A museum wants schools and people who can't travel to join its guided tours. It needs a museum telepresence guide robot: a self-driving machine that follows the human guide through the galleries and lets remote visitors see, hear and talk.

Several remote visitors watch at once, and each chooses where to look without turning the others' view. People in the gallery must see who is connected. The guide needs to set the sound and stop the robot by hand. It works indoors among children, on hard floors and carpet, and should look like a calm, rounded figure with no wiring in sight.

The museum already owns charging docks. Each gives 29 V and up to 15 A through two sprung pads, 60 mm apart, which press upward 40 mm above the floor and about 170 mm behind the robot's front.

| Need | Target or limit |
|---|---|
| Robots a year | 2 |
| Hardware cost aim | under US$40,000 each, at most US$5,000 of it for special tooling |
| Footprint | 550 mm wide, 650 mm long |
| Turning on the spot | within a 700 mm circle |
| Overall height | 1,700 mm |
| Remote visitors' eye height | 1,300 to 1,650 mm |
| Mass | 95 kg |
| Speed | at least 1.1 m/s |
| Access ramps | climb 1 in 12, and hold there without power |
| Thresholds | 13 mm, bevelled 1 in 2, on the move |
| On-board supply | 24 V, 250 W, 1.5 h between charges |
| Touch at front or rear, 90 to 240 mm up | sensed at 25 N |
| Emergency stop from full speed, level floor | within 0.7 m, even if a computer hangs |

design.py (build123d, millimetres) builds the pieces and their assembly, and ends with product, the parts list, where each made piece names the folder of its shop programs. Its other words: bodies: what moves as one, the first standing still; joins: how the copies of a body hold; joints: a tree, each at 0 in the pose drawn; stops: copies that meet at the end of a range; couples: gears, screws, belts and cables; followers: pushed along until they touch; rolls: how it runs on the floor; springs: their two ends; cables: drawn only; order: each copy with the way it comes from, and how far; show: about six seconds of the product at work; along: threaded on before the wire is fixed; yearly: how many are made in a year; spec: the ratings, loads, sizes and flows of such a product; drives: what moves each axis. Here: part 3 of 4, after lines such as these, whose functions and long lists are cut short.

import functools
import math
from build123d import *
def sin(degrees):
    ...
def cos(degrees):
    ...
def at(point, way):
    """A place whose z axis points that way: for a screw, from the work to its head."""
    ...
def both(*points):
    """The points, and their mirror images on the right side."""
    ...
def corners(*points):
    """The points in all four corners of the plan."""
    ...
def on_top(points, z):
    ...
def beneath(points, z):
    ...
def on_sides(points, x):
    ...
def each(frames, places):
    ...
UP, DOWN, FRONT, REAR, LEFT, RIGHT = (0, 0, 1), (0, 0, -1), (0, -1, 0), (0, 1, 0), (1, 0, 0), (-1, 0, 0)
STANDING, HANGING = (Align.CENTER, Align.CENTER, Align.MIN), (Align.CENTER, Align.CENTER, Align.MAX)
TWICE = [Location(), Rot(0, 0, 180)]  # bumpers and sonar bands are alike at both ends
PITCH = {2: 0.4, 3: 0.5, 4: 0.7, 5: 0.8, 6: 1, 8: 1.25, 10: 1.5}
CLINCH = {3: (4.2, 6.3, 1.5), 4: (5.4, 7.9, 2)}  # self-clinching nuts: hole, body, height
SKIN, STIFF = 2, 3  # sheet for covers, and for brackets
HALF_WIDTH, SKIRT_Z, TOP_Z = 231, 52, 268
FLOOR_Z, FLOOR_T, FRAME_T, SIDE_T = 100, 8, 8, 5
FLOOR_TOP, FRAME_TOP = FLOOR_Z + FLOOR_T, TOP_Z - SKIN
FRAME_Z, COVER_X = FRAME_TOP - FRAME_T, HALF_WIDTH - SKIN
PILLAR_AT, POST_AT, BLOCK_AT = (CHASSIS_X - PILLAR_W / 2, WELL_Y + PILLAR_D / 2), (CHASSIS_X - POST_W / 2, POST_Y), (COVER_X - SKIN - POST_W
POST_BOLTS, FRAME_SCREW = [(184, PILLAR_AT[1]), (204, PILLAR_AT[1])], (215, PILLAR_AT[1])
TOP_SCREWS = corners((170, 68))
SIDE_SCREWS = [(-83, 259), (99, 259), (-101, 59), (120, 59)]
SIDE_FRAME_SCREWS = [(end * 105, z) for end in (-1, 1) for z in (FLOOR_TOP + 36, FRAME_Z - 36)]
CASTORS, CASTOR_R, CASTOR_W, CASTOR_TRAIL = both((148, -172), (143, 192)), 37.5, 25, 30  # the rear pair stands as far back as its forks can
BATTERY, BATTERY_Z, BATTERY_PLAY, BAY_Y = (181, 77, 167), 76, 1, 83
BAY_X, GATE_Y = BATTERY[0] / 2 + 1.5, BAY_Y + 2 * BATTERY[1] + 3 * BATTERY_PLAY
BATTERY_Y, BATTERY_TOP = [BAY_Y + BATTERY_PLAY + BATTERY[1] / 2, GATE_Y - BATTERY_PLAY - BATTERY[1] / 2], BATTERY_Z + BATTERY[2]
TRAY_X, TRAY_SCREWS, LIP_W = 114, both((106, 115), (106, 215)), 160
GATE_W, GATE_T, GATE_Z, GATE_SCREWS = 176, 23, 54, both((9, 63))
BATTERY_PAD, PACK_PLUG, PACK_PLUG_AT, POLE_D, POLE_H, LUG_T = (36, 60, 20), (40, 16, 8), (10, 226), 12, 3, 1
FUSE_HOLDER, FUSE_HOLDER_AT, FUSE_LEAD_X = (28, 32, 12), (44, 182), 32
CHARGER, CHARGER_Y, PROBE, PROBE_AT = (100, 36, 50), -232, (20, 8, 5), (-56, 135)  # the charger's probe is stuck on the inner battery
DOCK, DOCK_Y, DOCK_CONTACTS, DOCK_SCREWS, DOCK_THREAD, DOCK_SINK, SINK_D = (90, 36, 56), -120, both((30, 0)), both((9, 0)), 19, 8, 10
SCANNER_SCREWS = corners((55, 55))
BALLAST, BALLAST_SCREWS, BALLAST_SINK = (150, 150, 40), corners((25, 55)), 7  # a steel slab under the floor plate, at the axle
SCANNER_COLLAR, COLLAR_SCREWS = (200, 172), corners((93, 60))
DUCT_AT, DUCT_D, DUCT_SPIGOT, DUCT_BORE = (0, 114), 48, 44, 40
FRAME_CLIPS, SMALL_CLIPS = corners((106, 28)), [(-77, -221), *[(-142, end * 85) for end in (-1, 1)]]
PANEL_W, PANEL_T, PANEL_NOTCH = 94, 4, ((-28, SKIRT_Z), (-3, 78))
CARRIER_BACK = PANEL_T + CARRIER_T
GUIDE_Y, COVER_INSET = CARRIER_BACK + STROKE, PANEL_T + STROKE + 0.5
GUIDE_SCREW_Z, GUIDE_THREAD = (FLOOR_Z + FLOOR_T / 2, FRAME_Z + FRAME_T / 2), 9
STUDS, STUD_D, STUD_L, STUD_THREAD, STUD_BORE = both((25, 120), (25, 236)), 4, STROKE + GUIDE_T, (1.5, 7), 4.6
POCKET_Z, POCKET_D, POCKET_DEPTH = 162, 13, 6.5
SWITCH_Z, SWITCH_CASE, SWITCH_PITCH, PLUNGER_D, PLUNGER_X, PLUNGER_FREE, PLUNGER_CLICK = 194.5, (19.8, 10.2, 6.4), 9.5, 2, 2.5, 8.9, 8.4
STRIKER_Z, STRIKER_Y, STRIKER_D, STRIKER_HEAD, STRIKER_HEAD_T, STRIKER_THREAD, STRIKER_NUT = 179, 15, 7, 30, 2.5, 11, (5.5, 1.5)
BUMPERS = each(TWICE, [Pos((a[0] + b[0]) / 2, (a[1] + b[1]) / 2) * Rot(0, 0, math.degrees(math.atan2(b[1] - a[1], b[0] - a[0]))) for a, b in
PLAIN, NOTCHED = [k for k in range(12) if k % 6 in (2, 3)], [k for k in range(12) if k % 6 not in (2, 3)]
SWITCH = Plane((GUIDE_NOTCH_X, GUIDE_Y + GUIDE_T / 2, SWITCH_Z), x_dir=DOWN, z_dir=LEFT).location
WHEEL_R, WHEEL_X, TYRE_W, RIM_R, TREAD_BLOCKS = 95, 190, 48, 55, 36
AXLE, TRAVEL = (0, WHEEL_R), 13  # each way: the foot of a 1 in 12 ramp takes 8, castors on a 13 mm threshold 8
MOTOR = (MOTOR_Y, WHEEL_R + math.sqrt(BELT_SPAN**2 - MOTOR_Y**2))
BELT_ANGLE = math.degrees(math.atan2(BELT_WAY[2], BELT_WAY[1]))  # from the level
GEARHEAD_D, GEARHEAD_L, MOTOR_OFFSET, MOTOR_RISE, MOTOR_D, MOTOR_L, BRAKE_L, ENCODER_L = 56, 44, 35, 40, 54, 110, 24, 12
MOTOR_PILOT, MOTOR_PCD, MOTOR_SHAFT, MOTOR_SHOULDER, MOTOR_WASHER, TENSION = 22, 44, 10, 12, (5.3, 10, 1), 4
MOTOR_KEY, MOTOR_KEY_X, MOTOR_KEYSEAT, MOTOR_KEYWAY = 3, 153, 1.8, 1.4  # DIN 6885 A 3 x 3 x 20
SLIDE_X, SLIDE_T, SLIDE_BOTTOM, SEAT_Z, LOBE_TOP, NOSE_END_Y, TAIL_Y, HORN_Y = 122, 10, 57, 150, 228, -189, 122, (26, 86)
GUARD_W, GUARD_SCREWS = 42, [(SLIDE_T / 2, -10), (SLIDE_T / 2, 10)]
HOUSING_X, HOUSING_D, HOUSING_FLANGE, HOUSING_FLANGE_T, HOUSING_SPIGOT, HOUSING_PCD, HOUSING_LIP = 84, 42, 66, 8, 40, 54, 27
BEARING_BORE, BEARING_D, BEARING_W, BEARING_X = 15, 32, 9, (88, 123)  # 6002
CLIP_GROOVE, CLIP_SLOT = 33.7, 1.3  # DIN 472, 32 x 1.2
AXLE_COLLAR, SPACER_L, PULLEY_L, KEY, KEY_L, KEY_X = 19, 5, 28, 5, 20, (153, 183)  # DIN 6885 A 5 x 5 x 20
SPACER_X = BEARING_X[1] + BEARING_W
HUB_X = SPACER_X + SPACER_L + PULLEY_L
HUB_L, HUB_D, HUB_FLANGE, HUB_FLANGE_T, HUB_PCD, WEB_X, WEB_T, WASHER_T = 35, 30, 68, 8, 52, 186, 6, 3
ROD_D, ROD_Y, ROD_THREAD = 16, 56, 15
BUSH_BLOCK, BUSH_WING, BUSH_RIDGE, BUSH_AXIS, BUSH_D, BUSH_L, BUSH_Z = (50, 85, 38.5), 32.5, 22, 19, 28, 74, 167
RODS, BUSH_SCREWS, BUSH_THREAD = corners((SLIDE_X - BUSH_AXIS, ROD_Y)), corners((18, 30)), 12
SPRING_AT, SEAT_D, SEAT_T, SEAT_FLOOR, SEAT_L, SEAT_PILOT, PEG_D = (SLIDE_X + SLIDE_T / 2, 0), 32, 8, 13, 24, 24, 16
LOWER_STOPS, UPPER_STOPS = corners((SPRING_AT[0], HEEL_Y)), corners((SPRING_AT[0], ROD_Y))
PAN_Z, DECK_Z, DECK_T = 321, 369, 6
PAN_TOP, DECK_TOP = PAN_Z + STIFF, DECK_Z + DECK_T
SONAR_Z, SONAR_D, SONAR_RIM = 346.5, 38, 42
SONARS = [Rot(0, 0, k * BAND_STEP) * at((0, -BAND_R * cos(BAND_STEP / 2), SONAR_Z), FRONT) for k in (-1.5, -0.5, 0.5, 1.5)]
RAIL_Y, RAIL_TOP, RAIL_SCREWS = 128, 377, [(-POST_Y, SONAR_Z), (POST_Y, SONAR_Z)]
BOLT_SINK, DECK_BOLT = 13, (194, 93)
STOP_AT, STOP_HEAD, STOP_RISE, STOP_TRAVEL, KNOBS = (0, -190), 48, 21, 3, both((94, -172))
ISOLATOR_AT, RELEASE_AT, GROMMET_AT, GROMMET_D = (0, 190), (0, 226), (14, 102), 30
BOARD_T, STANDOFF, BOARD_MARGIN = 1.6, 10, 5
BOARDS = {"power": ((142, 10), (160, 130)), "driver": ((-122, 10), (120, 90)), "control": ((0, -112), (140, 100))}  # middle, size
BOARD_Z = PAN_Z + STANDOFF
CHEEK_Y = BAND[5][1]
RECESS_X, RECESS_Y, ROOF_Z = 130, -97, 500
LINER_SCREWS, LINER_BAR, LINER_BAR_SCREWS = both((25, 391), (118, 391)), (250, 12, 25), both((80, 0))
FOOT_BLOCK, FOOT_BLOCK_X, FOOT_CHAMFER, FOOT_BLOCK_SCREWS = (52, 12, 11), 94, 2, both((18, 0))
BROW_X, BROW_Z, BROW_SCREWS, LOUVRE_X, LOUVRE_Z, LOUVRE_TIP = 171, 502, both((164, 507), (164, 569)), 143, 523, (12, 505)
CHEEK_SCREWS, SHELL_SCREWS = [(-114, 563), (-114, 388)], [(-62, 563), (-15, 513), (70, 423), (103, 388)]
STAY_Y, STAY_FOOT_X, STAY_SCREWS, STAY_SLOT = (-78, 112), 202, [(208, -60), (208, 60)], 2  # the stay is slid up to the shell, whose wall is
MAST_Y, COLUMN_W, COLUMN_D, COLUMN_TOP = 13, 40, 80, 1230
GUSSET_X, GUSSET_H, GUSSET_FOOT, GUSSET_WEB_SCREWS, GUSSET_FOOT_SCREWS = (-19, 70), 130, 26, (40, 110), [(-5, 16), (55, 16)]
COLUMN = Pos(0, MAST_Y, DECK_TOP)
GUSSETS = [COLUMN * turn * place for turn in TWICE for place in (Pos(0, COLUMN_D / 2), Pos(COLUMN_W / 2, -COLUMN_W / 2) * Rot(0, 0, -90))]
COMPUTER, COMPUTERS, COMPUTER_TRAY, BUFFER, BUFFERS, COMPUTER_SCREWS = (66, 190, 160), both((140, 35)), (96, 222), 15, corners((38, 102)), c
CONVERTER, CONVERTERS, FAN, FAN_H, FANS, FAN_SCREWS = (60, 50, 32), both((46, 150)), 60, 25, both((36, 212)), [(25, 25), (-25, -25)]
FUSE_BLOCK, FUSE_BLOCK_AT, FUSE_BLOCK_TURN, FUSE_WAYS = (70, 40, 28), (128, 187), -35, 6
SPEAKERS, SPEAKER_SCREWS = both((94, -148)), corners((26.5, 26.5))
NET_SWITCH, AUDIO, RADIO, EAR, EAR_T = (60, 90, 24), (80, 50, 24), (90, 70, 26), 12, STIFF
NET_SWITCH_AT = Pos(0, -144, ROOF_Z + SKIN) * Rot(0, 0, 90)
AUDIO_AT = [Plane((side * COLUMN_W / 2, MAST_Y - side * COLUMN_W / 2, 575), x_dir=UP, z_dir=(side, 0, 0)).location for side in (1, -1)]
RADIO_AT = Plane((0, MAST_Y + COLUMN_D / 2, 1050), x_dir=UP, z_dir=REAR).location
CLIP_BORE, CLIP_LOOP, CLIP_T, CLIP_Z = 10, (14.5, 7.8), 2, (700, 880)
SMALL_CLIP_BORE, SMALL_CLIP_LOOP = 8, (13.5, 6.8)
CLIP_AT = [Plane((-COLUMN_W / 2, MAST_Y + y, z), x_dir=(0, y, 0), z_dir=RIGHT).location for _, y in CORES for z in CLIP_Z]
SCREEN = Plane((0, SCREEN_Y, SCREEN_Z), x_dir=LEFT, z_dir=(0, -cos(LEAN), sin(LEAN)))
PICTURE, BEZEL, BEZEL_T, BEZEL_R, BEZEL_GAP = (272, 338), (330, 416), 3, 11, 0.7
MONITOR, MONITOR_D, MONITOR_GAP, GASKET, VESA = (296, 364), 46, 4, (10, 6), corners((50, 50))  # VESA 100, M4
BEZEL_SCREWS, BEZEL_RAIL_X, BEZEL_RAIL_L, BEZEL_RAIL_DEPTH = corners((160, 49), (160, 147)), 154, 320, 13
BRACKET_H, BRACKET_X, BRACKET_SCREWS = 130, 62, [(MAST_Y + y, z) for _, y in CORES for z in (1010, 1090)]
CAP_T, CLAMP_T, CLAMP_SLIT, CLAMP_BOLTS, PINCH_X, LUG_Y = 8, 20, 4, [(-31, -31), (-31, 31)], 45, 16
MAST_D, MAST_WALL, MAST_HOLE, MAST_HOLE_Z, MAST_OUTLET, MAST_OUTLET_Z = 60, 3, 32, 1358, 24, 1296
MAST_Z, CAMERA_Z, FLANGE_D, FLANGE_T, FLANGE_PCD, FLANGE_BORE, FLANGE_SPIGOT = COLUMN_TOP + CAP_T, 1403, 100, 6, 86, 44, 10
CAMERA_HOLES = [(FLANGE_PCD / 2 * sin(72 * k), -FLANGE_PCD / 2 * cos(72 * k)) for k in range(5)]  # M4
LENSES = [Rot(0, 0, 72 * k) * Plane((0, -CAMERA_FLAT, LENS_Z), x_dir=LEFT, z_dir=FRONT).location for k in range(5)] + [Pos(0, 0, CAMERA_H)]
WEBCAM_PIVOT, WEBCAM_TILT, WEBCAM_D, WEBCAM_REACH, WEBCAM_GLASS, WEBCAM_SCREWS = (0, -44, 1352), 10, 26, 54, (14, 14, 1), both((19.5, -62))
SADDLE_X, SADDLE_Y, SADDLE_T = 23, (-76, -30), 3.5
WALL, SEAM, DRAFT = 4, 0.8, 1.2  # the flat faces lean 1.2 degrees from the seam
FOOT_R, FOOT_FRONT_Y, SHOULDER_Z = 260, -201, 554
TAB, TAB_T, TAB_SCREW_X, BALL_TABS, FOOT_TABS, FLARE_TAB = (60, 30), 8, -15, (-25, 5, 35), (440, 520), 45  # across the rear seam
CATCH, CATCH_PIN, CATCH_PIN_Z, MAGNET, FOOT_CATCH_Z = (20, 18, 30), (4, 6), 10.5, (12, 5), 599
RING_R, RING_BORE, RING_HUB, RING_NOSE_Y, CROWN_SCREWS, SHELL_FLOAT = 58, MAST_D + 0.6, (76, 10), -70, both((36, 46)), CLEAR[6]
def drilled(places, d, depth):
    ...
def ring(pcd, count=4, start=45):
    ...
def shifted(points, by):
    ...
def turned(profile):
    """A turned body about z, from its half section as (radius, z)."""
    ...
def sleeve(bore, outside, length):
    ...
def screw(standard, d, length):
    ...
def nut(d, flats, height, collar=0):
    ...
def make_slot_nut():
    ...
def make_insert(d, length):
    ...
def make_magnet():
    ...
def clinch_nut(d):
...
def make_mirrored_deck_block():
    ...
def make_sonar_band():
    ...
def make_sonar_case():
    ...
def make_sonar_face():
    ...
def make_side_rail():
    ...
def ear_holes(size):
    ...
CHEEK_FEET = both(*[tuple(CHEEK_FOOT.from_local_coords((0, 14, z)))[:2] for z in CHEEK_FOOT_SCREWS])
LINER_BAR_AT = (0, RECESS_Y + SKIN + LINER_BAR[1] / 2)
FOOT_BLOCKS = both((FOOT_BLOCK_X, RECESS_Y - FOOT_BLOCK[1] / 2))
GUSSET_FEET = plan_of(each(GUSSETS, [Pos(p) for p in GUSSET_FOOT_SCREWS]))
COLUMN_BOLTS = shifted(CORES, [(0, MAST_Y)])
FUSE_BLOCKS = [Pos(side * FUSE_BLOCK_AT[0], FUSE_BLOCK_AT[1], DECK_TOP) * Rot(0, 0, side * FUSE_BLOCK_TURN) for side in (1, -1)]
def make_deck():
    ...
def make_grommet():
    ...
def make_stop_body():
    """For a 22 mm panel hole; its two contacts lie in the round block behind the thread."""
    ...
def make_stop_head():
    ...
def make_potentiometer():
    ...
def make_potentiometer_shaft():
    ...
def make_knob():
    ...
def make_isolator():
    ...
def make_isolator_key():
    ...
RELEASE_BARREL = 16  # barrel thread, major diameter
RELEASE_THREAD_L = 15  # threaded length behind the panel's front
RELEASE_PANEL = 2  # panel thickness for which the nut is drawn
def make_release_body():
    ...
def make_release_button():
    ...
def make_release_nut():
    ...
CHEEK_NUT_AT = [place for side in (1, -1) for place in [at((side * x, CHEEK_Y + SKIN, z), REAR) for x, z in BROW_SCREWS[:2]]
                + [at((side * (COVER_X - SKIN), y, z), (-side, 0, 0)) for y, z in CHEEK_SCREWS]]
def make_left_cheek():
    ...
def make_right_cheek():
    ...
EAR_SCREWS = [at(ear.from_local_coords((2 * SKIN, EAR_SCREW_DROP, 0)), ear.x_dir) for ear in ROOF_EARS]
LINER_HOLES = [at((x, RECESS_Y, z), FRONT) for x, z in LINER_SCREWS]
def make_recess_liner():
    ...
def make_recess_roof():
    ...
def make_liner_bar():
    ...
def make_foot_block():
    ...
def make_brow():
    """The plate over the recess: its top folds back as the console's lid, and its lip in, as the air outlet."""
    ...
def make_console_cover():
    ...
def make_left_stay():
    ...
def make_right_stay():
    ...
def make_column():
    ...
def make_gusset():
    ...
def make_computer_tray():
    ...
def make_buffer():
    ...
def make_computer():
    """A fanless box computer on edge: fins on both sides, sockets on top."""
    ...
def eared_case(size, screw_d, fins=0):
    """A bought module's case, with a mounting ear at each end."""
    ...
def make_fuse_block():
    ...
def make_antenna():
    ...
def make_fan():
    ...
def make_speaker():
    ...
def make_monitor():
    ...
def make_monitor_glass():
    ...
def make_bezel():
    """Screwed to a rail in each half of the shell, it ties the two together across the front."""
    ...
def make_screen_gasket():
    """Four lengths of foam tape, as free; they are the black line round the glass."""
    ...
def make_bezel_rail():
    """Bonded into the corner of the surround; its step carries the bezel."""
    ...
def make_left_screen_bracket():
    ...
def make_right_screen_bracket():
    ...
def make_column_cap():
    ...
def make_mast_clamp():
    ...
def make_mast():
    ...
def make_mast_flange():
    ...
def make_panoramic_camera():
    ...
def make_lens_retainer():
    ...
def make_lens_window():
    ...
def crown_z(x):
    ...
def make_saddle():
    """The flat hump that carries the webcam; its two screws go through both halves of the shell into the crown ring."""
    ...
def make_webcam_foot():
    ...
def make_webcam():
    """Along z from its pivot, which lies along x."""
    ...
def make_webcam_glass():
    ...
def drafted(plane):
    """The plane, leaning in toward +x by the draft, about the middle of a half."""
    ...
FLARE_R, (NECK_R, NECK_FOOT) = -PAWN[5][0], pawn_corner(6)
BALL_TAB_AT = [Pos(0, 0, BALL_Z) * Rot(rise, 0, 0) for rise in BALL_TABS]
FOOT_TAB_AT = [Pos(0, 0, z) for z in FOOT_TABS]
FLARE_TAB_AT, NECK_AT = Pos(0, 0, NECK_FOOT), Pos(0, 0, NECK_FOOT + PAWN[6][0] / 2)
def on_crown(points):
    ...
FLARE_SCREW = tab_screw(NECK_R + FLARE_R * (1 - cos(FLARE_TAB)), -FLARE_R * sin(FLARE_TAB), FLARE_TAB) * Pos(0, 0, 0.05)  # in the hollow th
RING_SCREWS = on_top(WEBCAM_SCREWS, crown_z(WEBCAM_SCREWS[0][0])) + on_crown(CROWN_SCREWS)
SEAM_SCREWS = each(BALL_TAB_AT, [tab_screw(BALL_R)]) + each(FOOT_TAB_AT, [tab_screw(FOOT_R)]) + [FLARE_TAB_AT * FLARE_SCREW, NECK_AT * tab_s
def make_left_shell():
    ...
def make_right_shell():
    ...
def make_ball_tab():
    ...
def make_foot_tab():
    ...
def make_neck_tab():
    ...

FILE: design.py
def make_flare_tab():
    """Like the other tabs, in the hollow sweep under the neck."""
    with BuildPart() as tab:
        with BuildSketch(Plane.YZ):
            with Locations(Pos(NECK_R + FLARE_R, 0) * Rot(0, 0, 180 + FLARE_TAB)):
                Circle(FLARE_R + WALL + TAB_T)
                Circle(FLARE_R + WALL, mode=Mode.SUBTRACT)
                Rectangle(2 * FLARE_R, TAB[1], align=(Align.MIN, Align.CENTER), mode=Mode.INTERSECT)
        revolve(axis=Axis.Z)
        Box(TAB[0], 2 * FLARE_R, 2 * FLARE_R, align=(Align.CENTER, Align.MIN, Align.MAX), mode=Mode.INTERSECT)
        drilled([FLARE_SCREW], 5, WALL + TAB_T + 1)
    return tab.part


FOOT_FRONT = drafted(Plane.XZ.offset(-FOOT_FRONT_Y)).offset(-WALL)  # the inside of the foot's flat front
NECK_CATCH_Y, FOOT_CATCH_Y = WALL - NECK_R + CATCH[1] / 2, FOOT_FRONT_Y + WALL + CATCH[1] / 2


def catch(y):
    """The left one of a pair, about the middle of its face, which lies at y, in front of the robot's axis; the right one is the same, upside down."""
    (length, depth, height), (pin_d, pin_l) = CATCH, CATCH_PIN
    with BuildPart() as block:
        with Locations((0, y + depth / 2)):
            Box(length, 2 * depth, height, align=(Align.MIN, Align.MAX, Align.CENTER))
        with Locations(at((0, y, CATCH_PIN_Z), RIGHT)):
            add(turned([(0, 0), (pin_d / 2, 0), (pin_d / 2, pin_l - 1), (pin_d / 2 - 1, pin_l), (0, pin_l)]))
        drilled([at((0, y, -CATCH_PIN_Z), RIGHT)], pin_d + 0.5, pin_l + 1)
        drilled([at((0, y, 0), RIGHT)], MAGNET[0] + 0.3, MAGNET[1] + 0.2)
    return block.part


def make_neck_catch():
    with BuildPart() as block:
        add(catch(NECK_CATCH_Y))
        Cylinder(NECK_R - WALL, CATCH[2], mode=Mode.INTERSECT)
    return block.part


def make_foot_catch():
    with BuildPart() as block:
        add(catch(FOOT_CATCH_Y))
        split(bisect_by=FOOT_FRONT, keep=Keep.BOTTOM)
    return block.part


RING_Z = crown_z(0) - WALL - TAB_T
RING_SET_SCREW = at((RING_HUB[0] / 2, MAST_Y, RING_Z - RING_HUB[1] / 2), LEFT)


def make_crown_ring():
    """Ties the top of the shell to the mast, and so to the column: each half is screwed down on it before and behind the mast."""
    with BuildPart() as ring:
        with BuildSketch(Plane.XY.offset(RING_Z)):
            with Locations((0, MAST_Y)):
                Circle(RING_R)
                Rectangle(TAB[0], MAST_Y - RING_NOSE_Y, align=(Align.CENTER, Align.MAX))
        extrude(amount=TAB_T)
        with BuildSketch(Plane.XZ):
            Polygon((-2 * RING_R, RING_Z), (2 * RING_R, RING_Z), *[(x, crown_z(x) - WALL / cos(DRAFT)) for x in (2 * RING_R, 0, -2 * RING_R)], align=None)
        extrude(amount=2 * RING_R, both=True, mode=Mode.INTERSECT)
        with Locations((0, MAST_Y, RING_Z)):
            Cylinder(RING_HUB[0] / 2, RING_HUB[1], align=HANGING)
            Hole(RING_BORE / 2)
        drilled(RING_SCREWS, 4, WALL + TAB_T + 1)
        drilled([RING_SET_SCREW], 5, RING_HUB[0] / 2)
    return ring.part


# ======== Places
def in_corners(middle, z, height):
    """A piece for the rear left corner, turned half round or end over end for the others."""
    return each(TWICE, [Pos(*middle, z), Pos(middle[0], -middle[1], z + height) * Rot(180, 0, 0)])


def on_both_sides(x):
    """A flat side sheet whose inner face lies at x."""
    return [Pos(x, 0, 0), Pos(-x - SKIN, 0, 0)]


def on_slot(place, thick=STIFF):
    """The slot nut under a screw that bears on a bracket: along the column."""
    seat = Plane(place)
    return Plane(seat.origin - seat.z_dir * thick, x_dir=seat.z_dir.cross(Vector(UP)), z_dir=seat.z_dir).location


def under_frame(points, turns):
    """Clips under the top frame, each with its loop turned that far from +x about its screw."""
    return [Plane((x, y, FRAME_Z), x_dir=(cos(turn), sin(turn), 0), z_dir=DOWN).location for (x, y), turn in zip(points, turns)]


def in_pairs(*sets):
    """Sets of a left and a right place: all the left ones first."""
    return [places[k] for k in range(2) for places in sets]


CASTOR_AT = on_top(CASTORS, FLOOR_Z)
DOCK_AT = Pos(0, DOCK_Y, FLOOR_Z - DOCK[2])
BATTERY_AT = [Pos(0, y, BATTERY_Z) * turn for y, turn in zip(BATTERY_Y, TWICE[::-1])]  # inner, outer
POLE_AT = [Pos(pole.position) * Rot(0, 0, angle) for pole, angle in zip(each(BATTERY_AT, BATTERY_POLES), (0, 180, 90, 90))]  # x points along the lug
CHARGER_AT = Pos(0, CHARGER_Y, FLOOR_TOP)
FRAME_CLIP_AT, SMALL_CLIP_AT = under_frame(FRAME_CLIPS, (180, 180, 0, 0)), under_frame(SMALL_CLIPS, (45, 180, 180))
NOTCHED_AT = [BUMPERS[k] * Pos(0, PANEL_T) * Rot(0, 0, 180) if k % 6 in (1, 5) else BUMPERS[k] for k in NOTCHED]
BUMPER_SPRING_AT = each(BUMPERS, [at((0, GUIDE_Y, POCKET_Z), FRONT)])
AXLE_AT, BEARING_AT = outward(0, AXLE), in_pairs(*[outward(x, AXLE) for x in BEARING_X])
MOTOR_AT, MOTOR_PULLEY_AT = outward(SLIDE_X, MOTOR), inward(HUB_X, MOTOR)
GEARHEAD_AT = [place * Rot(0, 0, side * (MOTOR_RISE - 90 - BELT_ANGLE)) for side, place in zip((1, -1), MOTOR_AT)]
BUSH_AT = [Plane((math.copysign(SLIDE_X, x), y, BUSH_Z), x_dir=REAR, z_dir=(-x, 0, 0)).location for x, y in RODS]
LOWER_SEAT_AT, UPPER_SEAT_AT = on_top(both(SPRING_AT), SEAT_Z), beneath(both(SPRING_AT), FRAME_Z)
SONAR_AT = each(TWICE, SONARS)
ISOLATOR, RELEASE = beneath([ISOLATOR_AT, RELEASE_AT], PAN_Z)
STOP, KNOB_AT = Pos(*STOP_AT, DECK_TOP), on_top(KNOBS, DECK_TOP)
TRAY_AT = on_top(COMPUTERS, DECK_TOP + BUFFER)
SLIDE_AT, GUARD_AT = [Pos(SLIDE_X, 0, 0), Pos(-SLIDE_X - SLIDE_T, 0, 0)], each(TWICE, [Pos(SLIDE_X, 0, 0)])

CONVERTER_AT, FAN_AT, SPEAKER_AT = on_top(CONVERTERS, DECK_TOP), on_top(FANS, DECK_TOP), on_top(SPEAKERS, ROOF_Z + SKIN)
ANTENNA_AT = [RADIO_AT * at((RADIO[0] / 2, y, RADIO[2] / 2), LEFT) for y in (-25, 25)]
CLAMP_AT = [Pos(0, MAST_Y, MAST_Z + k * CLAMP_T) for k in range(2)]
CAMERA = Pos(0, MAST_Y, CAMERA_Z)
WEBCAM = Plane(WEBCAM_PIVOT, x_dir=LEFT, z_dir=(0, -cos(WEBCAM_TILT), sin(WEBCAM_TILT))).location
RAIL_AT = each([SCREEN.location], TWICE)
NECK_CATCH_AT, FOOT_CATCH_AT = ([place * Rot(0, turn, 0) for turn in (0, 180)] for place in (NECK_AT, Pos(0, 0, FOOT_CATCH_Z)))
MAGNET_AT = [place * at((0.2, y, 0), LEFT) for places, y in ((NECK_CATCH_AT, NECK_CATCH_Y), (FOOT_CATCH_AT, FOOT_CATCH_Y)) for place in places]
CAP, BUTTON, FLUSH = "ISO4762", "ISO7380", "ISO10642"

# The screws of the drive units and of the clips over them, and the shoulder screws, are set with medium threadlocker
SCREWS = {  # standard, diameter, length, places
    "Pillar bolt": (CAP, 6, 20, beneath(corners(*POST_BOLTS), FLOOR_Z)),
    "Top frame screw": (FLUSH, 5, 30, on_top(corners(FRAME_SCREW), FRAME_TOP)),  # long enough to start while the springs, 17 mm from seated, hold the frame up
    "Post bolt": (CAP, 6, 110, on_top(corners(*POST_BOLTS), DECK_Z - BOLT_SINK)),
    "Dock screw": (CAP, 5, 55, each([DOCK_AT], beneath(DOCK_SCREWS, DOCK_SINK))),
    "Battery screw": (CAP, 5, 10, beneath(TRAY_SCREWS, FLOOR_Z - SKIN)),
    "Gate screw": (CAP, 4, 30, [at((x, GATE_Y + GATE_T, z), REAR) for x, z in GATE_SCREWS]),
    "Pole screw": (CAP, 5, 8, each(POLE_AT, [Pos(0, 0, LUG_T)])),
    "Charger screw": (CAP, 4, 10, each([CHARGER_AT], on_top(ear_holes(CHARGER), EAR_T))),
    "Scanner screw": (CAP, 6, 16, beneath(SCANNER_SCREWS, FLOOR_Z)),
    "Ballast screw": (CAP, 6, 40, beneath(BALLAST_SCREWS, FLOOR_Z - BALLAST[2] + BALLAST_SINK)),
    "Side frame screw": (FLUSH, 4, 12, on_sides(SIDE_FRAME_SCREWS, COVER_X)),
    "Side cover screw": (BUTTON, 3, 6, on_sides(SIDE_SCREWS, HALF_WIDTH)),
    "Top cover screw": (CAP, 4, 8, on_top(TOP_SCREWS, TOP_Z)),
    "Collar screw": (BUTTON, 3, 10, on_top(COLLAR_SCREWS, TOP_Z + SKIN)),
    "Panel screw": (BUTTON, 3, 10, each(BUMPERS, [at((x, 0, z), FRONT) for x, z in PANEL_HOLES])),
    "Guide screw": (CAP, 4, 12, each(BUMPERS, [at((0, GUIDE_Y, z), FRONT) for z in GUIDE_SCREW_Z])),
    "Striker screw": (FLUSH, 3, 20, each(BUMPERS, [at((0, PANEL_T, STRIKER_Z), FRONT)])),
    "Switch screw": (CAP, 2, 12, each(BUMPERS, [SWITCH * hole * Pos(0, 0, SWITCH_CASE[2]) for hole in SWITCH_HOLES])),
    "Rod bolt": (CAP, 6, 20, beneath(RODS, FLOOR_Z)),  # tightened last, with the top frame on, so that each rod lines up with its bush
    "Rod screw": (FLUSH, 6, 20, on_top(RODS, FRAME_TOP)),
    "Bush screw": (BUTTON, 5, 20, on_sides(BUSH_HOLES, SLIDE_X + SLIDE_T)),
    "Housing screw": (CAP, 5, 16, each(inward(SLIDE_X - HOUSING_FLANGE_T, AXLE), on_top(ring(HOUSING_PCD), 0))),
    "Motor screw": (BUTTON, 5, 20, each(GEARHEAD_AT, on_top(MOTOR_SCREWS, SLIDE_T + MOTOR_WASHER[2]))),
    "Wheel screw": (CAP, 6, 16, each(AXLE_AT, on_top(ring(HUB_PCD), WEB_X + WEB_T))),
    "Axle screw": (CAP, 6, 16, outward(HUB_X + HUB_L + WASHER_T, AXLE)),
    "Guard screw": (BUTTON, 4, 8, each(GUARD_AT, beneath(GUARD_SCREWS, SLIDE_BOTTOM - SKIN))),
    "Lower seat screw": (CAP, 4, 20, each(LOWER_SEAT_AT, [Pos(0, 0, SEAT_FLOOR)])),
    "Upper seat screw": (CAP, 4, 20, each(UPPER_SEAT_AT, [Pos(0, 0, SEAT_FLOOR)])),
    "Frame clip screw": (BUTTON, 6, 8, each(FRAME_CLIP_AT + SMALL_CLIP_AT, [Pos(0, 0, CLIP_T)])),
    "Board screw": (CAP, 3, 6, on_top(STANDOFFS, BOARD_Z + BOARD_T)),
    "Rail screw": (BUTTON, 6, 12, on_sides(RAIL_SCREWS, HALF_WIDTH)),
    "Deck bolt": (BUTTON, 8, 20, on_top(corners(DECK_BOLT), DECK_TOP)),
    "Foot block screw": (CAP, 4, 10, beneath(shifted(FOOT_BLOCK_SCREWS, FOOT_BLOCKS), DECK_Z)),
    "Liner bar screw": (CAP, 5, 30, on_top(shifted(LINER_BAR_SCREWS, [LINER_BAR_AT]), DECK_TOP + LINER_BAR[2])),
    "Liner screw": (BUTTON, 3, 10, LINER_HOLES),
    "Roof screw": (BUTTON, 5, 10, EAR_SCREWS),
    "Speaker screw": (BUTTON, 3, 5, each(SPEAKER_AT, on_top(SPEAKER_SCREWS, 1))),
    "Network switch screw": (BUTTON, 4, 8, each([NET_SWITCH_AT], on_top(ear_holes(NET_SWITCH), EAR_T))),
    "Cheek screw": (CAP, 4, 8, on_top(CHEEK_FEET, DECK_TOP + SKIN)),
    "Brow screw": (BUTTON, 3, 6, [at((x, CHEEK_Y - SKIN, z), FRONT) for x, z in BROW_SCREWS]),
    "Stay screw": (CAP, 5, 10, on_top(both(*STAY_SCREWS), DECK_TOP + STIFF)),
    "Console cover screw": (BUTTON, 3, 6, on_sides(CHEEK_SCREWS, HALF_WIDTH)),
    "Shell screw": (BUTTON, 3, 12, on_sides(SHELL_SCREWS, HALF_WIDTH)),
    "Column bolt": (CAP, 8, 25, beneath(COLUMN_BOLTS, DECK_Z)),
    "Gusset foot screw": (CAP, 6, 10, on_top(GUSSET_FEET, DECK_TOP + STIFF)),
    "Gusset screw": (CAP, 6, 14, each(GUSSETS, [at((0, STIFF, z), REAR) for z in GUSSET_WEB_SCREWS])),
    "Module screw": (CAP, 6, 14, each(AUDIO_AT, on_top(ear_holes(AUDIO), EAR_T)) + each([RADIO_AT], on_top(ear_holes(RADIO), EAR_T))),
    "Screen bracket screw": (CAP, 6, 14, on_sides(BRACKET_SCREWS, COLUMN_W / 2 + STIFF)),
    "Clip screw": (BUTTON, 6, 12, each(CLIP_AT, [Pos(0, 0, CLIP_T)])),
    "Computer screw": (CAP, 4, 8, each(TRAY_AT, beneath(COMPUTER_SCREWS, 0))),
    "Converter screw": (CAP, 4, 8, each(CONVERTER_AT, on_top(ear_holes(CONVERTER), EAR_T))),
    "Fuse block screw": (CAP, 4, 8, each(FUSE_BLOCKS, on_top(ear_holes(FUSE_BLOCK), EAR_T))),
    "Fan screw": (CAP, 4, 30, each(FAN_AT, on_top(FAN_SCREWS, FAN_H))),
    "Monitor screw": (CAP, 4, 10, each([SCREEN.location], beneath(VESA, -MONITOR_D - STIFF))),
    "Cap screw": (FLUSH, 8, 25, on_top(COLUMN_BOLTS, MAST_Z)),
    "Clamp bolt": (CAP, 6, 50, each(CLAMP_AT[1:], on_top(CLAMP_BOLTS, CLAMP_T))),
    "Pinch screw": (CAP, 6, 30, each(CLAMP_AT, [at((PINCH_X, LUG_Y, CLAMP_T / 2), REAR)])),
    "Camera screw": (CAP, 4, 12, each([CAMERA], beneath(CAMERA_HOLES, -FLANGE_T))),
    "Webcam screw": (BUTTON, 3, 12, on_top(WEBCAM_SCREWS, crown_z(0) + SADDLE_T)),
    "Crown screw": (BUTTON, 3, 10, on_crown(CROWN_SCREWS)),
    "Bezel screw": (FLUSH, 3, 10, each([SCREEN.location], on_top(BEZEL_SCREWS, 0))),
    "Seam screw": (BUTTON, 4, 10, SEAM_SCREWS),
}
SCREW_FINISH = {**dict.fromkeys(["Side cover screw", "Panel screw", "Collar screw", "Liner screw", "Webcam screw", "Top cover screw"], "blackened steel"), "Bezel screw": "#f2f2ee paint"}
SLOT_NUT_AT = [on_slot(place) for name in ("Gusset screw", "Module screw", "Screen bracket screw") for place in SCREWS[name][3]] + [on_slot(place, 0) for place in CLIP_AT]


def under(name, depth):
    """The nuts' places for these screws."""
    return each(SCREWS[name][3], beneath([(0, 0)], -depth))


def screws(name):
    return [place * screw(*SCREWS[name][:3]) for place in SCREWS[name][3]]


def copies(places, part):
    return [place * part for place in places]


if __name__ == "__main__":
    assembly = Compound(children=[
        Pos(0, 0, FLOOR_Z) * make_floor_plate(),  # Floor plate-1
        Pos(0, 0, FLOOR_Z - BALLAST[2]) * make_ballast_slab(),  # Ballast slab-1
        *copies(in_corners(PILLAR_AT, FLOOR_TOP, FRAME_Z - FLOOR_TOP), make_pillar()),  # Pillar
        Pos(0, 0, FRAME_Z) * make_top_frame(),  # Top frame-1
        Pos(0, 0, FRAME_TOP) * make_top_cover(),  # Top cover-1
        Location() * make_left_side_frame(),  # Left side frame-1
        Location() * make_right_side_frame(),  # Right side frame-1
        *copies(on_both_sides(COVER_X), make_side_cover()),  # Side cover
        *copies(on_both_sides(COVER_X), make_side_strip()),  # Side strip
        *copies(CASTOR_AT, make_castor_head()),  # Castor head
        *copies(CASTOR_AT, make_castor_fork()),  # Castor fork
        *copies(each(CASTOR_AT, [CASTOR_AXLE]), make_castor_wheel()),  # Castor wheel
        *copies(on_top(CASTORS, FLOOR_TOP), nut(10, 16, 8.4, 3)),  # Castor nut
        DOCK_AT * make_dock_block(),  # Dock block-1
        *copies(each([DOCK_AT], on_top(DOCK_CONTACTS, 0)), make_dock_contact()),  # Dock contact
        Location() * make_battery_tray(),  # Battery tray-1
        *copies(GATE_NUT_AT, clinch_nut(4)),  # Gate nut
        Location() * make_battery_gate(),  # Battery gate-1
        *copies(BATTERY_AT, make_battery()),  # Battery
        Pos(0, sum(BATTERY_Y) / 2, FRAME_Z) * make_battery_pad(),  # Battery pad-1
        *copies(POLE_AT, make_ring_lug()),  # Ring lug
        *copies(each(POLE_AT, [Pos(0, 0, -POLE_H)]), make_pole_cover()),  # Pole cover
        Pos(*FUSE_HOLDER_AT, BATTERY_TOP) * potted(FUSE_HOLDER),  # Battery fuse-1
        CHARGER_AT * eared_case(CHARGER, 4, 11),  # Charger-1
        Pos(*PROBE_AT, BATTERY_TOP) * potted(PROBE),  # Battery probe-1
        Pos(*PACK_PLUG_AT, BATTERY_TOP) * make_battery_plug(),  # Battery plug-1
        Location() * make_scanner(),  # Laser scanner-1
        Pos(0, 0, TOP_Z) * make_scanner_collar(),  # Scanner collar-1
        *copies([BUMPERS[k] for k in PLAIN], make_plain_panel()),  # Plain panel
        *copies(NOTCHED_AT, make_notched_panel()),  # Notched panel
        *copies(BUMPERS, make_bumper_carrier()),  # Bumper carrier
        *copies(each(BUMPERS, [at((0, STRIKER_Y, STRIKER_Z), REAR)]), make_striker()),  # Striker
        *copies(each(BUMPERS, [at((0, STRIKER_Y, STRIKER_Z), FRONT)]), nut(3, *STRIKER_NUT)),  # Striker nut
        *copies(BUMPERS, make_bumper_guide()),  # Bumper guide
        *copies(each(BUMPERS, [at((x, CARRIER_BACK, z), REAR) for x, z in STUDS]), make_shoulder_screw()),  # Shoulder screw
        *copies(BUMPER_SPRING_AT, make_bumper_spring()),  # Bumper spring
        *copies(each(BUMPERS, [SWITCH]), make_switch_case()),  # Bumper switch
        *copies(each(BUMPERS, [SWITCH * PLUNGER]), make_switch_plunger()),  # Switch plunger
        *copies(on_top(RODS, FLOOR_TOP), make_guide_rod()),  # Guide rod
        *copies(BUSH_AT, make_ball_bush()),  # Ball bush
        *copies(SLIDE_AT, make_drive_plate()),  # Drive plate
        *copies(on_top(LOWER_STOPS, FLOOR_TOP) + beneath(UPPER_STOPS, FRAME_Z), make_travel_stop()),  # Travel stop
        *copies(GUARD_AT, make_belt_guard()),  # Belt guard
        *copies(AXLE_AT, make_bearing_housing()),  # Bearing housing
        *copies(BEARING_AT, make_bearing_ring(20.6, BEARING_D)),  # Bearing outer ring
        *copies(BEARING_AT, make_bearing_ring(BEARING_BORE, 20.4)),  # Bearing inner ring
        *copies(outward(BEARING_X[0] - 1.2, AXLE), make_circlip(27.3, CLIP_GROOVE, 1.2, 6.6)),  # Bearing circlip
        *copies(AXLE_AT, make_axle()),  # Axle
        *copies(outward(SPACER_X, AXLE), make_axle_spacer()),  # Axle spacer
        *copies(in_pairs(*[outward(x, AXLE) for x in KEY_X]), make_key()),  # Key
        *copies(inward(HUB_X, AXLE), make_wheel_pulley()),  # Wheel pulley
        *copies(AXLE_AT, make_wheel_hub()),  # Wheel hub
        *copies(outward(HUB_X + HUB_L, AXLE), make_axle_washer()),  # Axle washer
        *copies(AXLE_AT, make_wheel_rim()),  # Wheel rim
        *copies(outward(WHEEL_X, AXLE), make_tyre()),  # Tyre
        *copies(GEARHEAD_AT, make_gearmotor()),  # Gearmotor
        *copies(each(GEARHEAD_AT, on_top(MOTOR_SCREWS, SLIDE_T)), sleeve(*MOTOR_WASHER)),  # Motor washer
        *copies(MOTOR_AT, make_gearmotor_shaft()),  # Gearmotor shaft
        *copies(MOTOR_PULLEY_AT, make_motor_pulley()),  # Motor pulley
        *copies(outward(MOTOR_KEY_X, MOTOR), make_motor_key()),  # Motor key
        *copies(each(MOTOR_PULLEY_AT, [at((MOTOR_SHAFT / 2 - MOTOR_KEYSEAT + MOTOR_KEY + 5, 0, PULLEY_HUB_L / 2), LEFT)]), set_screw(4, 5)),  # Set screw
        *copies(inward(HUB_X - (PULLEY_L + PULLEY_HUB_L) / 2, MOTOR), make_belt()),  # Belt
        *copies(LOWER_SEAT_AT + UPPER_SEAT_AT, make_spring_seat()),  # Spring seat
        *copies(each(LOWER_SEAT_AT, [Pos(0, 0, SEAT_T)]), make_drive_spring()),  # Drive spring
        *copies(in_corners(POST_AT, FRAME_TOP, PAN_Z - FRAME_TOP), make_post()),  # Post
        Pos(*DUCT_AT, TOP_Z) * make_cable_duct(),  # Cable duct-1
        Pos(0, 0, PAN_Z) * make_pan(),  # Pan-1
        *copies(on_top(STANDOFFS, PAN_Z), sleeve(3, CLINCH[3][0], STANDOFF)),  # Standoff
        Pos(*BOARDS["power"][0], BOARD_Z) * make_power_board(),  # Power board-1
        Pos(*BOARDS["driver"][0], BOARD_Z) * make_driver_board(),  # Driver board-1
        Pos(*BOARDS["control"][0], BOARD_Z) * make_control_board(),  # Control board-1
        ISOLATOR * make_isolator(),  # Isolator-1
        ISOLATOR * make_isolator_key(),  # Isolator key-1
        ISOLATOR * Pos(0, 0, -STIFF - 5) * nut(22, 27, 5),  # Isolator nut-1
        RELEASE * make_release_body(),  # Brake release-1
        RELEASE * make_release_button(),  # Brake release button-1
        RELEASE * Pos(0, 0, RELEASE_PANEL - STIFF) * make_release_nut(),  # Brake release nut-1
        *copies(each(TWICE, [Pos(*BLOCK_AT, PAN_TOP)]), make_deck_block()),  # Deck block
        *copies(each(TWICE, [Pos(-BLOCK_AT[0], BLOCK_AT[1], PAN_TOP)]), make_mirrored_deck_block()),  # Mirrored deck block
        *copies(TWICE, make_sonar_band()),  # Sonar band
        *copies(SONAR_AT, make_sonar_case()),  # Sonar
        *copies(SONAR_AT, make_sonar_face()),  # Sonar face
        *copies(each(SONAR_AT, [Pos(0, 0, -SKIN - 4)]), sleeve(SONAR_D, 43, 4)),  # Sonar ring
        *copies(on_both_sides(COVER_X), make_side_rail()),  # Side rail
        Pos(0, 0, DECK_Z) * make_deck(),  # Deck-1
        Pos(*GROMMET_AT, DECK_Z) * make_grommet(),  # Grommet-1
        STOP * make_stop_body(),  # Stop button-1
        STOP * make_stop_head(),  # Stop button head-1
        STOP * Pos(0, 0, -DECK_T - 6) * sleeve(22, 29, 6),  # Stop button nut-1
        *copies(KNOB_AT, make_potentiometer()),  # Potentiometer
        *copies(KNOB_AT, make_potentiometer_shaft()),  # Potentiometer shaft
        *copies(KNOB_AT, nut(10, 16, 5)),  # Potentiometer nut
        *copies(KNOB_AT, make_knob()),  # Knob
        *copies(on_top(FOOT_BLOCKS, DECK_TOP), make_foot_block()),  # Foot block
        Pos(*LINER_BAR_AT, DECK_TOP) * make_liner_bar(),  # Liner bar-1
        Location() * make_recess_liner(),  # Recess liner-1
        Location() * make_recess_roof(),  # Recess roof-1
        *copies(SPEAKER_AT, make_speaker()),  # Loudspeaker
        *copies(under("Speaker screw", 1 + SKIN), clinch_nut(3)),  # Speaker nut
        *copies(under("Network switch screw", EAR_T + SKIN), clinch_nut(4)),  # Network switch nut
        NET_SWITCH_AT * eared_case(NET_SWITCH, 4),  # Network switch-1
        Location() * make_left_cheek(),  # Left cheek-1
        Location() * make_right_cheek(),  # Right cheek-1
        *copies(CHEEK_NUT_AT, clinch_nut(3)),  # Cheek nut
        Location() * make_brow(),  # Brow-1
        Location() * make_left_stay(),  # Left stay-1
        Location() * make_right_stay(),  # Right stay-1
        *copies(on_both_sides(COVER_X), make_console_cover()),  # Console cover
        COLUMN * make_column(),  # Column-1
        *copies(GUSSETS, make_gusset()),  # Gusset
        *copies(SLOT_NUT_AT, make_slot_nut()),  # Slot nut
        *copies(on_top(shifted(BUFFERS, COMPUTERS), DECK_TOP), make_buffer()),  # Buffer
        *copies(TRAY_AT, make_computer_tray()),  # Computer tray
        *copies(each(TRAY_AT, on_top(BUFFERS, STIFF)), nut(4, 7, 3.2, 1.8)),  # Tray nut
        *copies(CLIP_AT + FRAME_CLIP_AT, make_cable_clip(CLIP_BORE, CLIP_LOOP)),  # Cable clip
        *copies(SMALL_CLIP_AT, make_cable_clip(SMALL_CLIP_BORE, SMALL_CLIP_LOOP)),  # Small cable clip
        TRAY_AT[0] * Pos(0, 0, STIFF) * make_computer(),  # Navigation computer-1
        TRAY_AT[1] * Pos(0, 0, STIFF) * make_computer(),  # Video computer-1
        *copies(CONVERTER_AT, eared_case(CONVERTER, 4, 7)),  # Converter
        *copies(FUSE_BLOCKS, make_fuse_block()),  # Fuse block
        *copies(FAN_AT, make_fan()),  # Fan
        AUDIO_AT[0] * eared_case(AUDIO, 6, 9),  # Amplifier-1
        AUDIO_AT[1] * eared_case(AUDIO, 6),  # Microphone receiver-1
        RADIO_AT * eared_case(RADIO, 6),  # Radio-1
        *copies(ANTENNA_AT, make_antenna()),  # Antenna
        Location() * make_left_screen_bracket(),  # Left screen bracket-1
        Location() * make_right_screen_bracket(),  # Right screen bracket-1
        SCREEN.location * make_monitor(),  # Monitor-1
        SCREEN.location * make_monitor_glass(),  # Monitor glass-1
        SCREEN.location * make_bezel(),  # Bezel-1
        SCREEN.location * make_screen_gasket(),  # Screen gasket-1
        *copies(RAIL_AT, make_bezel_rail()),  # Bezel rail
        *copies(each([SCREEN.location], on_top(BEZEL_SCREWS, -BEZEL_T - 0.2)), make_insert(3, 6)),  # Bezel insert
        Pos(0, MAST_Y, COLUMN_TOP) * make_column_cap(),  # Column cap-1
        *copies(CLAMP_AT, make_mast_clamp()),  # Mast clamp
        Pos(0, MAST_Y, MAST_Z) * make_mast(),  # Mast-1
        CAMERA * Pos(0, 0, -FLANGE_T) * make_mast_flange(),  # Mast flange-1
        CAMERA * make_panoramic_camera(),  # Panoramic camera-1
        *copies(each([CAMERA], LENSES), make_lens_retainer()),  # Lens retainer
        *copies(each([CAMERA], LENSES), make_lens_window()),  # Lens window
        Location() * make_saddle(),  # Saddle-1
        Location() * make_webcam_foot(),  # Webcam foot-1

        WEBCAM * make_webcam(),  # Webcam-1
        WEBCAM * Pos(0, 0, WEBCAM_REACH - 8) * sleeve(WEBCAM_D - 5, WEBCAM_D, 8),  # Webcam ring-1
        WEBCAM * Pos(0, 0, WEBCAM_REACH - 2) * make_webcam_glass(),  # Webcam glass-1
        Location() * make_left_shell(),  # Left shell-1
        Location() * make_right_shell(),  # Right shell-1
        *copies(BALL_TAB_AT, make_ball_tab()),  # Ball tab
        *copies(FOOT_TAB_AT, make_foot_tab()),  # Foot tab
        FLARE_TAB_AT * make_flare_tab(),  # Flare tab-1
        NECK_AT * make_neck_tab(),  # Neck tab-1
        *copies(NECK_CATCH_AT, make_neck_catch()),  # Neck catch
        *copies(FOOT_CATCH_AT, make_foot_catch()),  # Foot catch
        *copies(MAGNET_AT, make_magnet()),  # Magnet
        Location() * make_crown_ring(),  # Crown ring-1
        RING_SET_SCREW * Pos(0, 0, -0.2) * make_insert(4, 6),  # Ring insert-1
        RING_SET_SCREW * Pos(0, 0, (MAST_D - RING_HUB[0]) / 2 + 10) * set_screw(4, 10),  # Ring set screw-1
        *copies(each(SEAM_SCREWS, [Pos(0, 0, -WALL - 0.2)]), make_insert(4, 6)),  # Seam insert
        *copies(each(RING_SCREWS, [Pos(0, 0, -WALL - 0.2)]), make_insert(3, 6)),  # Crown insert
        *screws("Pillar bolt"),  # Pillar bolt
        *screws("Top frame screw"),  # Top frame screw
        *screws("Post bolt"),  # Post bolt
        *screws("Dock screw"),  # Dock screw
        *screws("Battery screw"),  # Battery screw
        *screws("Gate screw"),  # Gate screw
        *screws("Pole screw"),  # Pole screw
        *screws("Charger screw"),  # Charger screw
        *screws("Scanner screw"),  # Scanner screw
        *screws("Ballast screw"),  # Ballast screw
        *screws("Side frame screw"),  # Side frame screw
        *screws("Side cover screw"),  # Side cover screw
        *screws("Top cover screw"),  # Top cover screw
        *screws("Collar screw"),  # Collar screw
        *screws("Panel screw"),  # Panel screw
        *screws("Guide screw"),  # Guide screw
        *screws("Striker screw"),  # Striker screw
        *screws("Switch screw"),  # Switch screw
        *screws("Rod bolt"),  # Rod bolt
        *screws("Rod screw"),  # Rod screw
        *screws("Bush screw"),  # Bush screw
        *screws("Housing screw"),  # Housing screw
        *screws("Motor screw"),  # Motor screw
        *screws("Wheel screw"),  # Wheel screw
        *screws("Axle screw"),  # Axle screw
        *screws("Guard screw"),  # Guard screw
        *screws("Lower seat screw"),  # Lower seat screw
        *screws("Upper seat screw"),  # Upper seat screw
        *screws("Frame clip screw"),  # Frame clip screw
        *screws("Board screw"),  # Board screw
        *screws("Rail screw"),  # Rail screw
        *screws("Deck bolt"),  # Deck bolt
        *screws("Foot block screw"),  # Foot block screw
        *screws("Liner bar screw"),  # Liner bar screw
        *screws("Liner screw"),  # Liner screw
        *screws("Roof screw"),  # Roof screw
        *copies(each(EAR_SCREWS, [Pos(0, 0, -2 * SKIN - 4.7)]), nut(5, 8, 4.7)),  # Roof nut
        *screws("Speaker screw"),  # Speaker screw
        *screws("Network switch screw"),  # Network switch screw
        *screws("Cheek screw"),  # Cheek screw
        *screws("Brow screw"),  # Brow screw
        *screws("Stay screw"),  # Stay screw
        *screws("Console cover screw"),  # Console cover screw
        *screws("Shell screw"),  # Shell screw
        *screws("Column bolt"),  # Column bolt
        *screws("Gusset foot screw"),  # Gusset foot screw
        *screws("Gusset screw"),  # Gusset screw
        *screws("Module screw"),  # Module screw
        *screws("Screen bracket screw"),  # Screen bracket screw
        *screws("Clip screw"),  # Clip screw
        *screws("Computer screw"),  # Computer screw
        *screws("Converter screw"),  # Converter screw
        *screws("Fuse block screw"),  # Fuse block screw
        *screws("Fan screw"),  # Fan screw
        *screws("Monitor screw"),  # Monitor screw
        *screws("Cap screw"),  # Cap screw
        *screws("Clamp bolt"),  # Clamp bolt
        *screws("Pinch screw"),  # Pinch screw
        *screws("Camera screw"),  # Camera screw
        *screws("Webcam screw"),  # Webcam screw
        *screws("Crown screw"),  # Crown screw
        *screws("Bezel screw"),  # Bezel screw
        *screws("Seam screw"),  # Seam screw
    ])


# ======== Product
def xyz(point):
    return [round(v, 3) + 0 for v in point]


def spot(place, *point):
    return xyz((place * Pos(*point or (0, 0, 0))).position)


def way(place, local=UP):
    return xyz((place * Pos(local)).position - place.position)


def the(name, *numbers):
    return [f"{name}-{n}" for n in numbers or [1]]


def share(name, count, k=0):
    """The k-th set of count copies."""
    return the(name, *range(k * count + 1, (k + 1) * count + 1))


def nth(k, *names):
    return [f"{name}-{k + 1}" for name in names]


def put(names, side=UP, travel=300):
    return {"put": names, "from": xyz(side), "travel": travel}


def one_by_one(names, places, travel):
    """A step for each way that these places point."""
    sides = {}
    for name, place in zip(names, places):
        sides.setdefault(tuple(way(place)), []).append(name)
    return [put(batch, side, travel) for side, batch in sides.items()]


def screw_in(name, k=0, sets=1):
    _, _, length, places = SCREWS[name]
    count = len(places) // sets
    return one_by_one(share(name, count, k), places[k * count:], length + 2)


def group(name, steps, side=UP, travel=300):
    return [{"group": name, "steps": steps}, put([f"@{name}"], side, travel)]


def made(material, finish, **more):
    return {"material": material, "finish": finish, **more}


def bought(name, material, finish, grams, *threads, **more):
    return {"bought": name, "material": material, "finish": finish, "grams": grams, **({"threads": list(threads)} if threads else {}), **more}


def male(d, pitch, start, end):
    return {"male": True, "d": d, "pitch": pitch, "from": [0, 0, start], "to": [0, 0, end]}


def female(d, pitch, place, depth):
    return {"male": False, "d": d, "pitch": pitch, "from": spot(place), "to": spot(place, 0, 0, -depth)}


def holes(d, places, depth):
    return [female(d, PITCH[d], place, depth) for place in places]


PLATE, SHEET, STEEL, ACETAL = "aluminium 6061-T6", "aluminium 5052-H32", "steel C45", "acetal (POM)"
WHITE, PALE, BLACK, BARE = "#f2f2ee paint", "#e4e6ec paint", "#1c1c1c paint", "aluminium"
MADE = {
    **dict.fromkeys(["Floor plate", "Pillar", "Top frame", "Left side frame", "Right side frame", "Battery gate", "Bumper guide", "Striker", "Drive plate", "Bearing housing",
                     "Wheel hub", "Spring seat", "Deck block", "Mirrored deck block", "Liner bar", "Column cap", "Mast clamp"], made(PLATE, BARE)),
    **dict.fromkeys(["Battery tray", "Pan", "Left stay", "Right stay", "Gusset", "Computer tray",
                     "Left screen bracket", "Right screen bracket", "Belt guard"], made(SHEET, BARE)),
    **dict.fromkeys(["Top cover", "Side cover", "Side strip", "Plain panel", "Notched panel", "Sonar band", "Side rail", "Bezel"], made(SHEET, WHITE)),
    **dict.fromkeys(["Recess liner", "Recess roof", "Left cheek", "Right cheek", "Brow", "Console cover"], made(SHEET, PALE)),
    **dict.fromkeys(["Bumper carrier", "Post", "Deck", "Foot block"], made(PLATE, BLACK)),
    **dict.fromkeys(["Mast", "Mast flange"], made(PLATE, WHITE)),
    **dict.fromkeys(["Axle", "Axle spacer", "Axle washer"], made(STEEL, "steel")),
    **dict.fromkeys(["Bumper spring", "Drive spring"], made("spring steel", "steel")),
    **dict.fromkeys(["Power board", "Driver board", "Control board"], made("FR4", "green")),
    **dict.fromkeys(["Left shell", "Right shell"], made("ABS", "#f2f2ee gloss paint")),
    **dict.fromkeys(["Ball tab", "Foot tab", "Flare tab", "Neck tab", "Neck catch", "Foot catch", "Bezel rail", "Crown ring", "Saddle"], made("PA12", "white plastic")),
    "Ballast slab": made(STEEL, BLACK),
    "Cable duct": made(ACETAL, "black plastic"),
    "Scanner collar": made(SHEET, BLACK),
    "Column": made("aluminium 6063-T6", BARE),
    "Dock block": made(ACETAL, "black plastic", threads=holes(8, beneath(DOCK_CONTACTS, 0), DOCK_THREAD)),
    "Dock contact": made("brass C360", "nickel", threads=[male(8, PITCH[8], 2.5, CONTACT[-1][1])]),
}

CASTOR = "instrument castor, swivelling, grey tyre 75 x 25, M10 stem, 60 kg"
MICROSWITCH = "snap-action switch, subminiature, sealed, with leads, pin plunger, 1 A 30 V DC"
GEARMOTOR = "DC gear motor 24 V 120 W, 3500 rpm, offset helical gearhead 14:1, 3.8 N m, keyed shaft 10 x 28, with spring-applied brake 24 V 0.25 N m and encoder 500 counts"
WHEEL = "foam-filled wheel 190 x 48, grey, on an aluminium rim, 4 holes on 52"
SONAR = "electrostatic sonar sensor 50 kHz with ranging electronics, 5 V, 42 mm, M38 x 1"
STOP_BUTTON = "emergency stop button 22 mm, 48 mm head, twist release, 2 NC"
POTENTIOMETER = "rotary potentiometer 24 mm, 10k log, D shaft 6, M10"
ISOLATOR_SWITCH = "battery isolator switch 22 mm, 48 V 50 A"
RELEASE_UNIT = "panel push button 16 mm, momentary, flush, 1 NO + 1 NC, 3 A"
MONITOR_UNIT = "open-frame touch monitor 17 inch, 1280 x 1024, 12 V 25 W, VESA 100"
CAMERA_UNIT = "panoramic camera, six 2 MP imagers, IEEE 1394b, 12 V 7 W"
WEBCAM_UNIT = "USB conference camera 5 V 1 W on a foot with a torque hinge"
RADIO_UNIT = "802.11n radio bridge 12 V 6 W with two antennas"
BOUGHT = {
    "Castor head": bought(CASTOR, "zinc steel", "zinc steel", 63, male(10, PITCH[10], 0, 25)),
    "Castor fork": bought(CASTOR, "zinc steel", "zinc steel", 118),
    "Castor wheel": bought(CASTOR, "rubber", "#5c6062 rubber", 101),
    "Castor nut": {"bought": "ISO7040 M10"},
    "Battery": bought("sealed lead-acid battery 12 V 22 Ah, 181 x 77 x 167", "lead in an ABS case", "dark grey plastic", 6500, *holes(5, BATTERY_POLES, 9)),
    "Battery pad": bought("self-adhesive EPDM foam pad 36 x 60 x 20", "foam", "black foam", 5),
    "Battery plug": bought("keyed battery plug and socket XT60, 2 poles, 30 A", "pa6", "yellow plastic", 8),
    "Ring lug": bought("insulated cable lug for 6 mm2, eye 5.3", "copper", "tin", 1.6),
    "Pole cover": bought("push-on insulating cover for an M5 battery terminal and its lug", "rubber", "black rubber", 2),
    "Battery fuse": bought("in-line fuse holder with cap and 6 mm2 leads, with blade fuse 40 A 32 V", "pa6", "black plastic", 18),
    "Charger": bought("DC-DC lead-acid charger, 20 to 35 V in, 24 V 6 A out, three stages, with temperature input and reverse blocking, potted", "aluminium", BARE, 350),
    "Battery probe": bought("self-adhesive battery temperature probe, NTC 10k, with lead", "pa6", "black plastic", 2),
    "Laser scanner": bought("laser scanner 180 degrees, 24 V 20 W, RS-422", "aluminium", "#141414 paint", 4500, *holes(6, beneath(SCANNER_SCREWS, FLOOR_TOP), 10)),
    "Shoulder screw": bought("shoulder screw 4 x 10, M3, 12.9", "alloy steel 12.9", "blackened steel", 2.1, male(3, PITCH[3], -STUD_THREAD[0], -STUD_THREAD[1])),
    "Bumper switch": bought(MICROSWITCH, "pbt", "black plastic", 1.6),
    "Switch plunger": bought(MICROSWITCH, "pom", "red plastic", 0.02),
    "Striker nut": {"bought": "ISO4035 M3"},
    "Guide rod": bought("hardened and ground shaft 16 h6 x 150, tapped M6 at both ends", "hardened shaft steel", "steel", 230, *holes(6, ROD_ENDS, ROD_THREAD)),
    "Ball bush": bought("housed linear ball bush 16, long, block 50 x 85 x 38.5, 1230 N", "aluminium", BARE, 400, *holes(5, beneath(BUSH_SCREWS, 0), BUSH_THREAD)),
    "Travel stop": bought("push-in rubber bumper 14 x 5, for a hole of 8.5", "rubber", "black rubber", 1.3),
    "Bearing outer ring": {"bought": "BEARING 6002"},
    "Bearing inner ring": {"bought": "BEARING 6002"},
    "Bearing circlip": bought("bore circlip DIN 472 32 x 1.2, groove 33.7 x 1.3", "spring steel", "blackened steel", 2.3),
    "Key": bought("parallel key DIN 6885 A 5 x 5 x 20", "steel", "steel", 3.7),
    "Motor key": bought("parallel key DIN 6885 A 3 x 3 x 20", "steel", "steel", 1.4),
    "Wheel pulley": bought("timing pulley HTD 5M, 40 teeth, no flanges, 15 mm belt, bore 15 with keyway", "aluminium", BARE, 160),
    "Motor pulley": bought("timing pulley HTD 5M, 20 teeth, 15 mm belt, bore 10 with keyway", "aluminium", BARE, 40, *holes(4, [at((11.5, 0, PULLEY_HUB_L / 2), LEFT)], 5)),
    "Set screw": {"bought": "ISO4026 M4x5"},
    "Motor washer": {"bought": "ISO7089 M5"},
    "Belt": bought("timing belt round-tooth 5 mm, 15 wide, endless, 520 long, 104 teeth", "rubber", "black rubber", 27, flexible=True),
    "Wheel rim": bought(WHEEL, "aluminium", BARE, 300),
    "Tyre": bought(WHEEL, "rubber", "#6a6a66 rubber", 600),
    "Gearmotor": bought(GEARMOTOR, "steel", "black paint", 2450, *holes(5, on_top(MOTOR_SCREWS, 0), 10)),
    "Gearmotor shaft": bought(GEARMOTOR, "steel", "steel", 32),
    "Standoff": {"bought": f"STANDOFF M3x{STANDOFF}"},
    **dict.fromkeys(["Speaker nut", "Cheek nut"], {"bought": "CLINCH M3"}),
    **dict.fromkeys(["Gate nut", "Network switch nut"], {"bought": "CLINCH M4"}),
    "Isolator": bought(ISOLATOR_SWITCH, "pa6", "black plastic", 45, male(22, 1.5, 0, -12)),
    "Isolator key": bought(ISOLATOR_SWITCH, "pa6", "red plastic", 8),
    "Isolator nut": bought("switch nut M22 x 1.5", "brass", "nickel", 10, female(22, 1.5, Pos(0, 0, 5), 5)),
    "Brake release": bought(RELEASE_UNIT, "stainless steel 304", "stainless steel", 13.7, male(RELEASE_BARREL, 1, 0, -RELEASE_THREAD_L)),
    "Brake release button": bought(RELEASE_UNIT, "stainless steel 304", "stainless steel", 2.3),
    "Brake release nut": bought(RELEASE_UNIT, "nickel brass", "nickel", 2.4, female(RELEASE_BARREL, 1, Pos(0, 0, -RELEASE_PANEL), 3)),
    "Sonar": bought(SONAR, "stainless steel", "stainless steel", 18, male(SONAR_D, 1, 0, -14)),
    "Sonar face": bought(SONAR, "stainless steel", "#8a7a6a metal", 1),
    "Sonar ring": bought("retaining ring nut M38 x 1", "pa6", "black plastic", 2, female(SONAR_D, 1, Pos(0, 0, 4), 4)),
    "Grommet": bought("rubber grommet for a 30 mm hole, 30 x 24, 6 mm panel", "rubber", "black rubber", 4, flexible=True),
    "Stop button": bought(STOP_BUTTON, "pa6", "black plastic", 42, male(22, 1.5, 0, -14)),
    "Stop button head": bought(STOP_BUTTON, "pa6", "#d0202c plastic", 14),
    "Stop button nut": bought("fixing ring M22 x 1.5", "pa6", "grey plastic", 4, female(22, 1.5, Pos(0, 0, 6), 6)),
    "Potentiometer": bought(POTENTIOMETER, "zinc steel", "zinc steel", 16, male(10, 0.75, -DECK_T, 6)),
    "Potentiometer shaft": bought(POTENTIOMETER, "aluminium", BARE, 1.6),
    "Potentiometer nut": {"bought": "ISO4035 M10x0.75", "finish": "nickel"},
    "Knob": bought("control knob for shaft 6 mm D, 21 x 18, black", "abs", "black plastic", 5),
    "Loudspeaker": bought("full-range loudspeaker 66 mm, 8 ohm 10 W", "steel", "black paint", 150),
    "Network switch": bought("Ethernet switch, 5 ports, 12 V 3 W", "steel", "dark blue paint", 180),
    "Slot nut": bought("sliding T-slot nut M6 with spring ball, for slot 8", "steel", "zinc steel", 13.8, *holes(6, [Pos(0, 0, -3.3)], 7.6)),
    "Buffer": bought("rubber buffer mount 15 x 15 M4, two studs 10 mm", "rubber", "black rubber", 8.2, male(4, PITCH[4], 0, -10), male(4, PITCH[4], BUFFER, BUFFER + 10)),
    "Tray nut": {"bought": "ISO10511 M4"},
    "Cable clip": bought("cushioned loop clamp for a 10 mm bundle, hole 6.4", "zinc steel", "zinc steel", 10.8),
    "Small cable clip": bought("cushioned loop clamp for an 8 mm bundle, hole 6.4", "zinc steel", "zinc steel", 9.5),
    "Navigation computer": bought("fanless box computer 12 V 35 W, with RS-232 and RS-422", "aluminium", "dark grey paint", 2000, *holes(4, beneath(COMPUTER_SCREWS, 0), 8)),
    "Video computer": bought("fanless box computer 12 V 65 W, with IEEE 1394b card", "aluminium", "dark grey paint", 2200, *holes(4, beneath(COMPUTER_SCREWS, 0), 8)),
    "Converter": bought("DC-DC converter 24 V to 12 V 10 A, potted", "aluminium", BARE, 200),
    "Fuse block": bought("fuse block 32 V with minus bar and six mini blade fuses, 1 to 7.5 A", "pbt", "black plastic", 70),
    "Fan": bought("fan 60 x 25, 12 V 2 W", "pbt", "black plastic", 55),
    "Amplifier": bought("stereo audio amplifier 12 V 2 x 8 W", "aluminium", "black paint", 140),
    "Microphone receiver": bought("radio microphone receiver 12 V 2 W", "aluminium", "black paint", 130),
    "Radio": bought(RADIO_UNIT, "aluminium", "grey paint", 220),
    "Antenna": bought(RADIO_UNIT, "abs", "black plastic", 12),
    "Monitor": bought(MONITOR_UNIT, "steel", "#111111 paint", 3100, *holes(4, beneath(VESA, -MONITOR_D), 9)),
    "Monitor glass": bought(MONITOR_UNIT, "glass", "#62645e paint", 670),
    "Panoramic camera": bought(CAMERA_UNIT, "aluminium", "#1a1a1a paint", 2340, *holes(4, beneath(CAMERA_HOLES, 0), 9)),
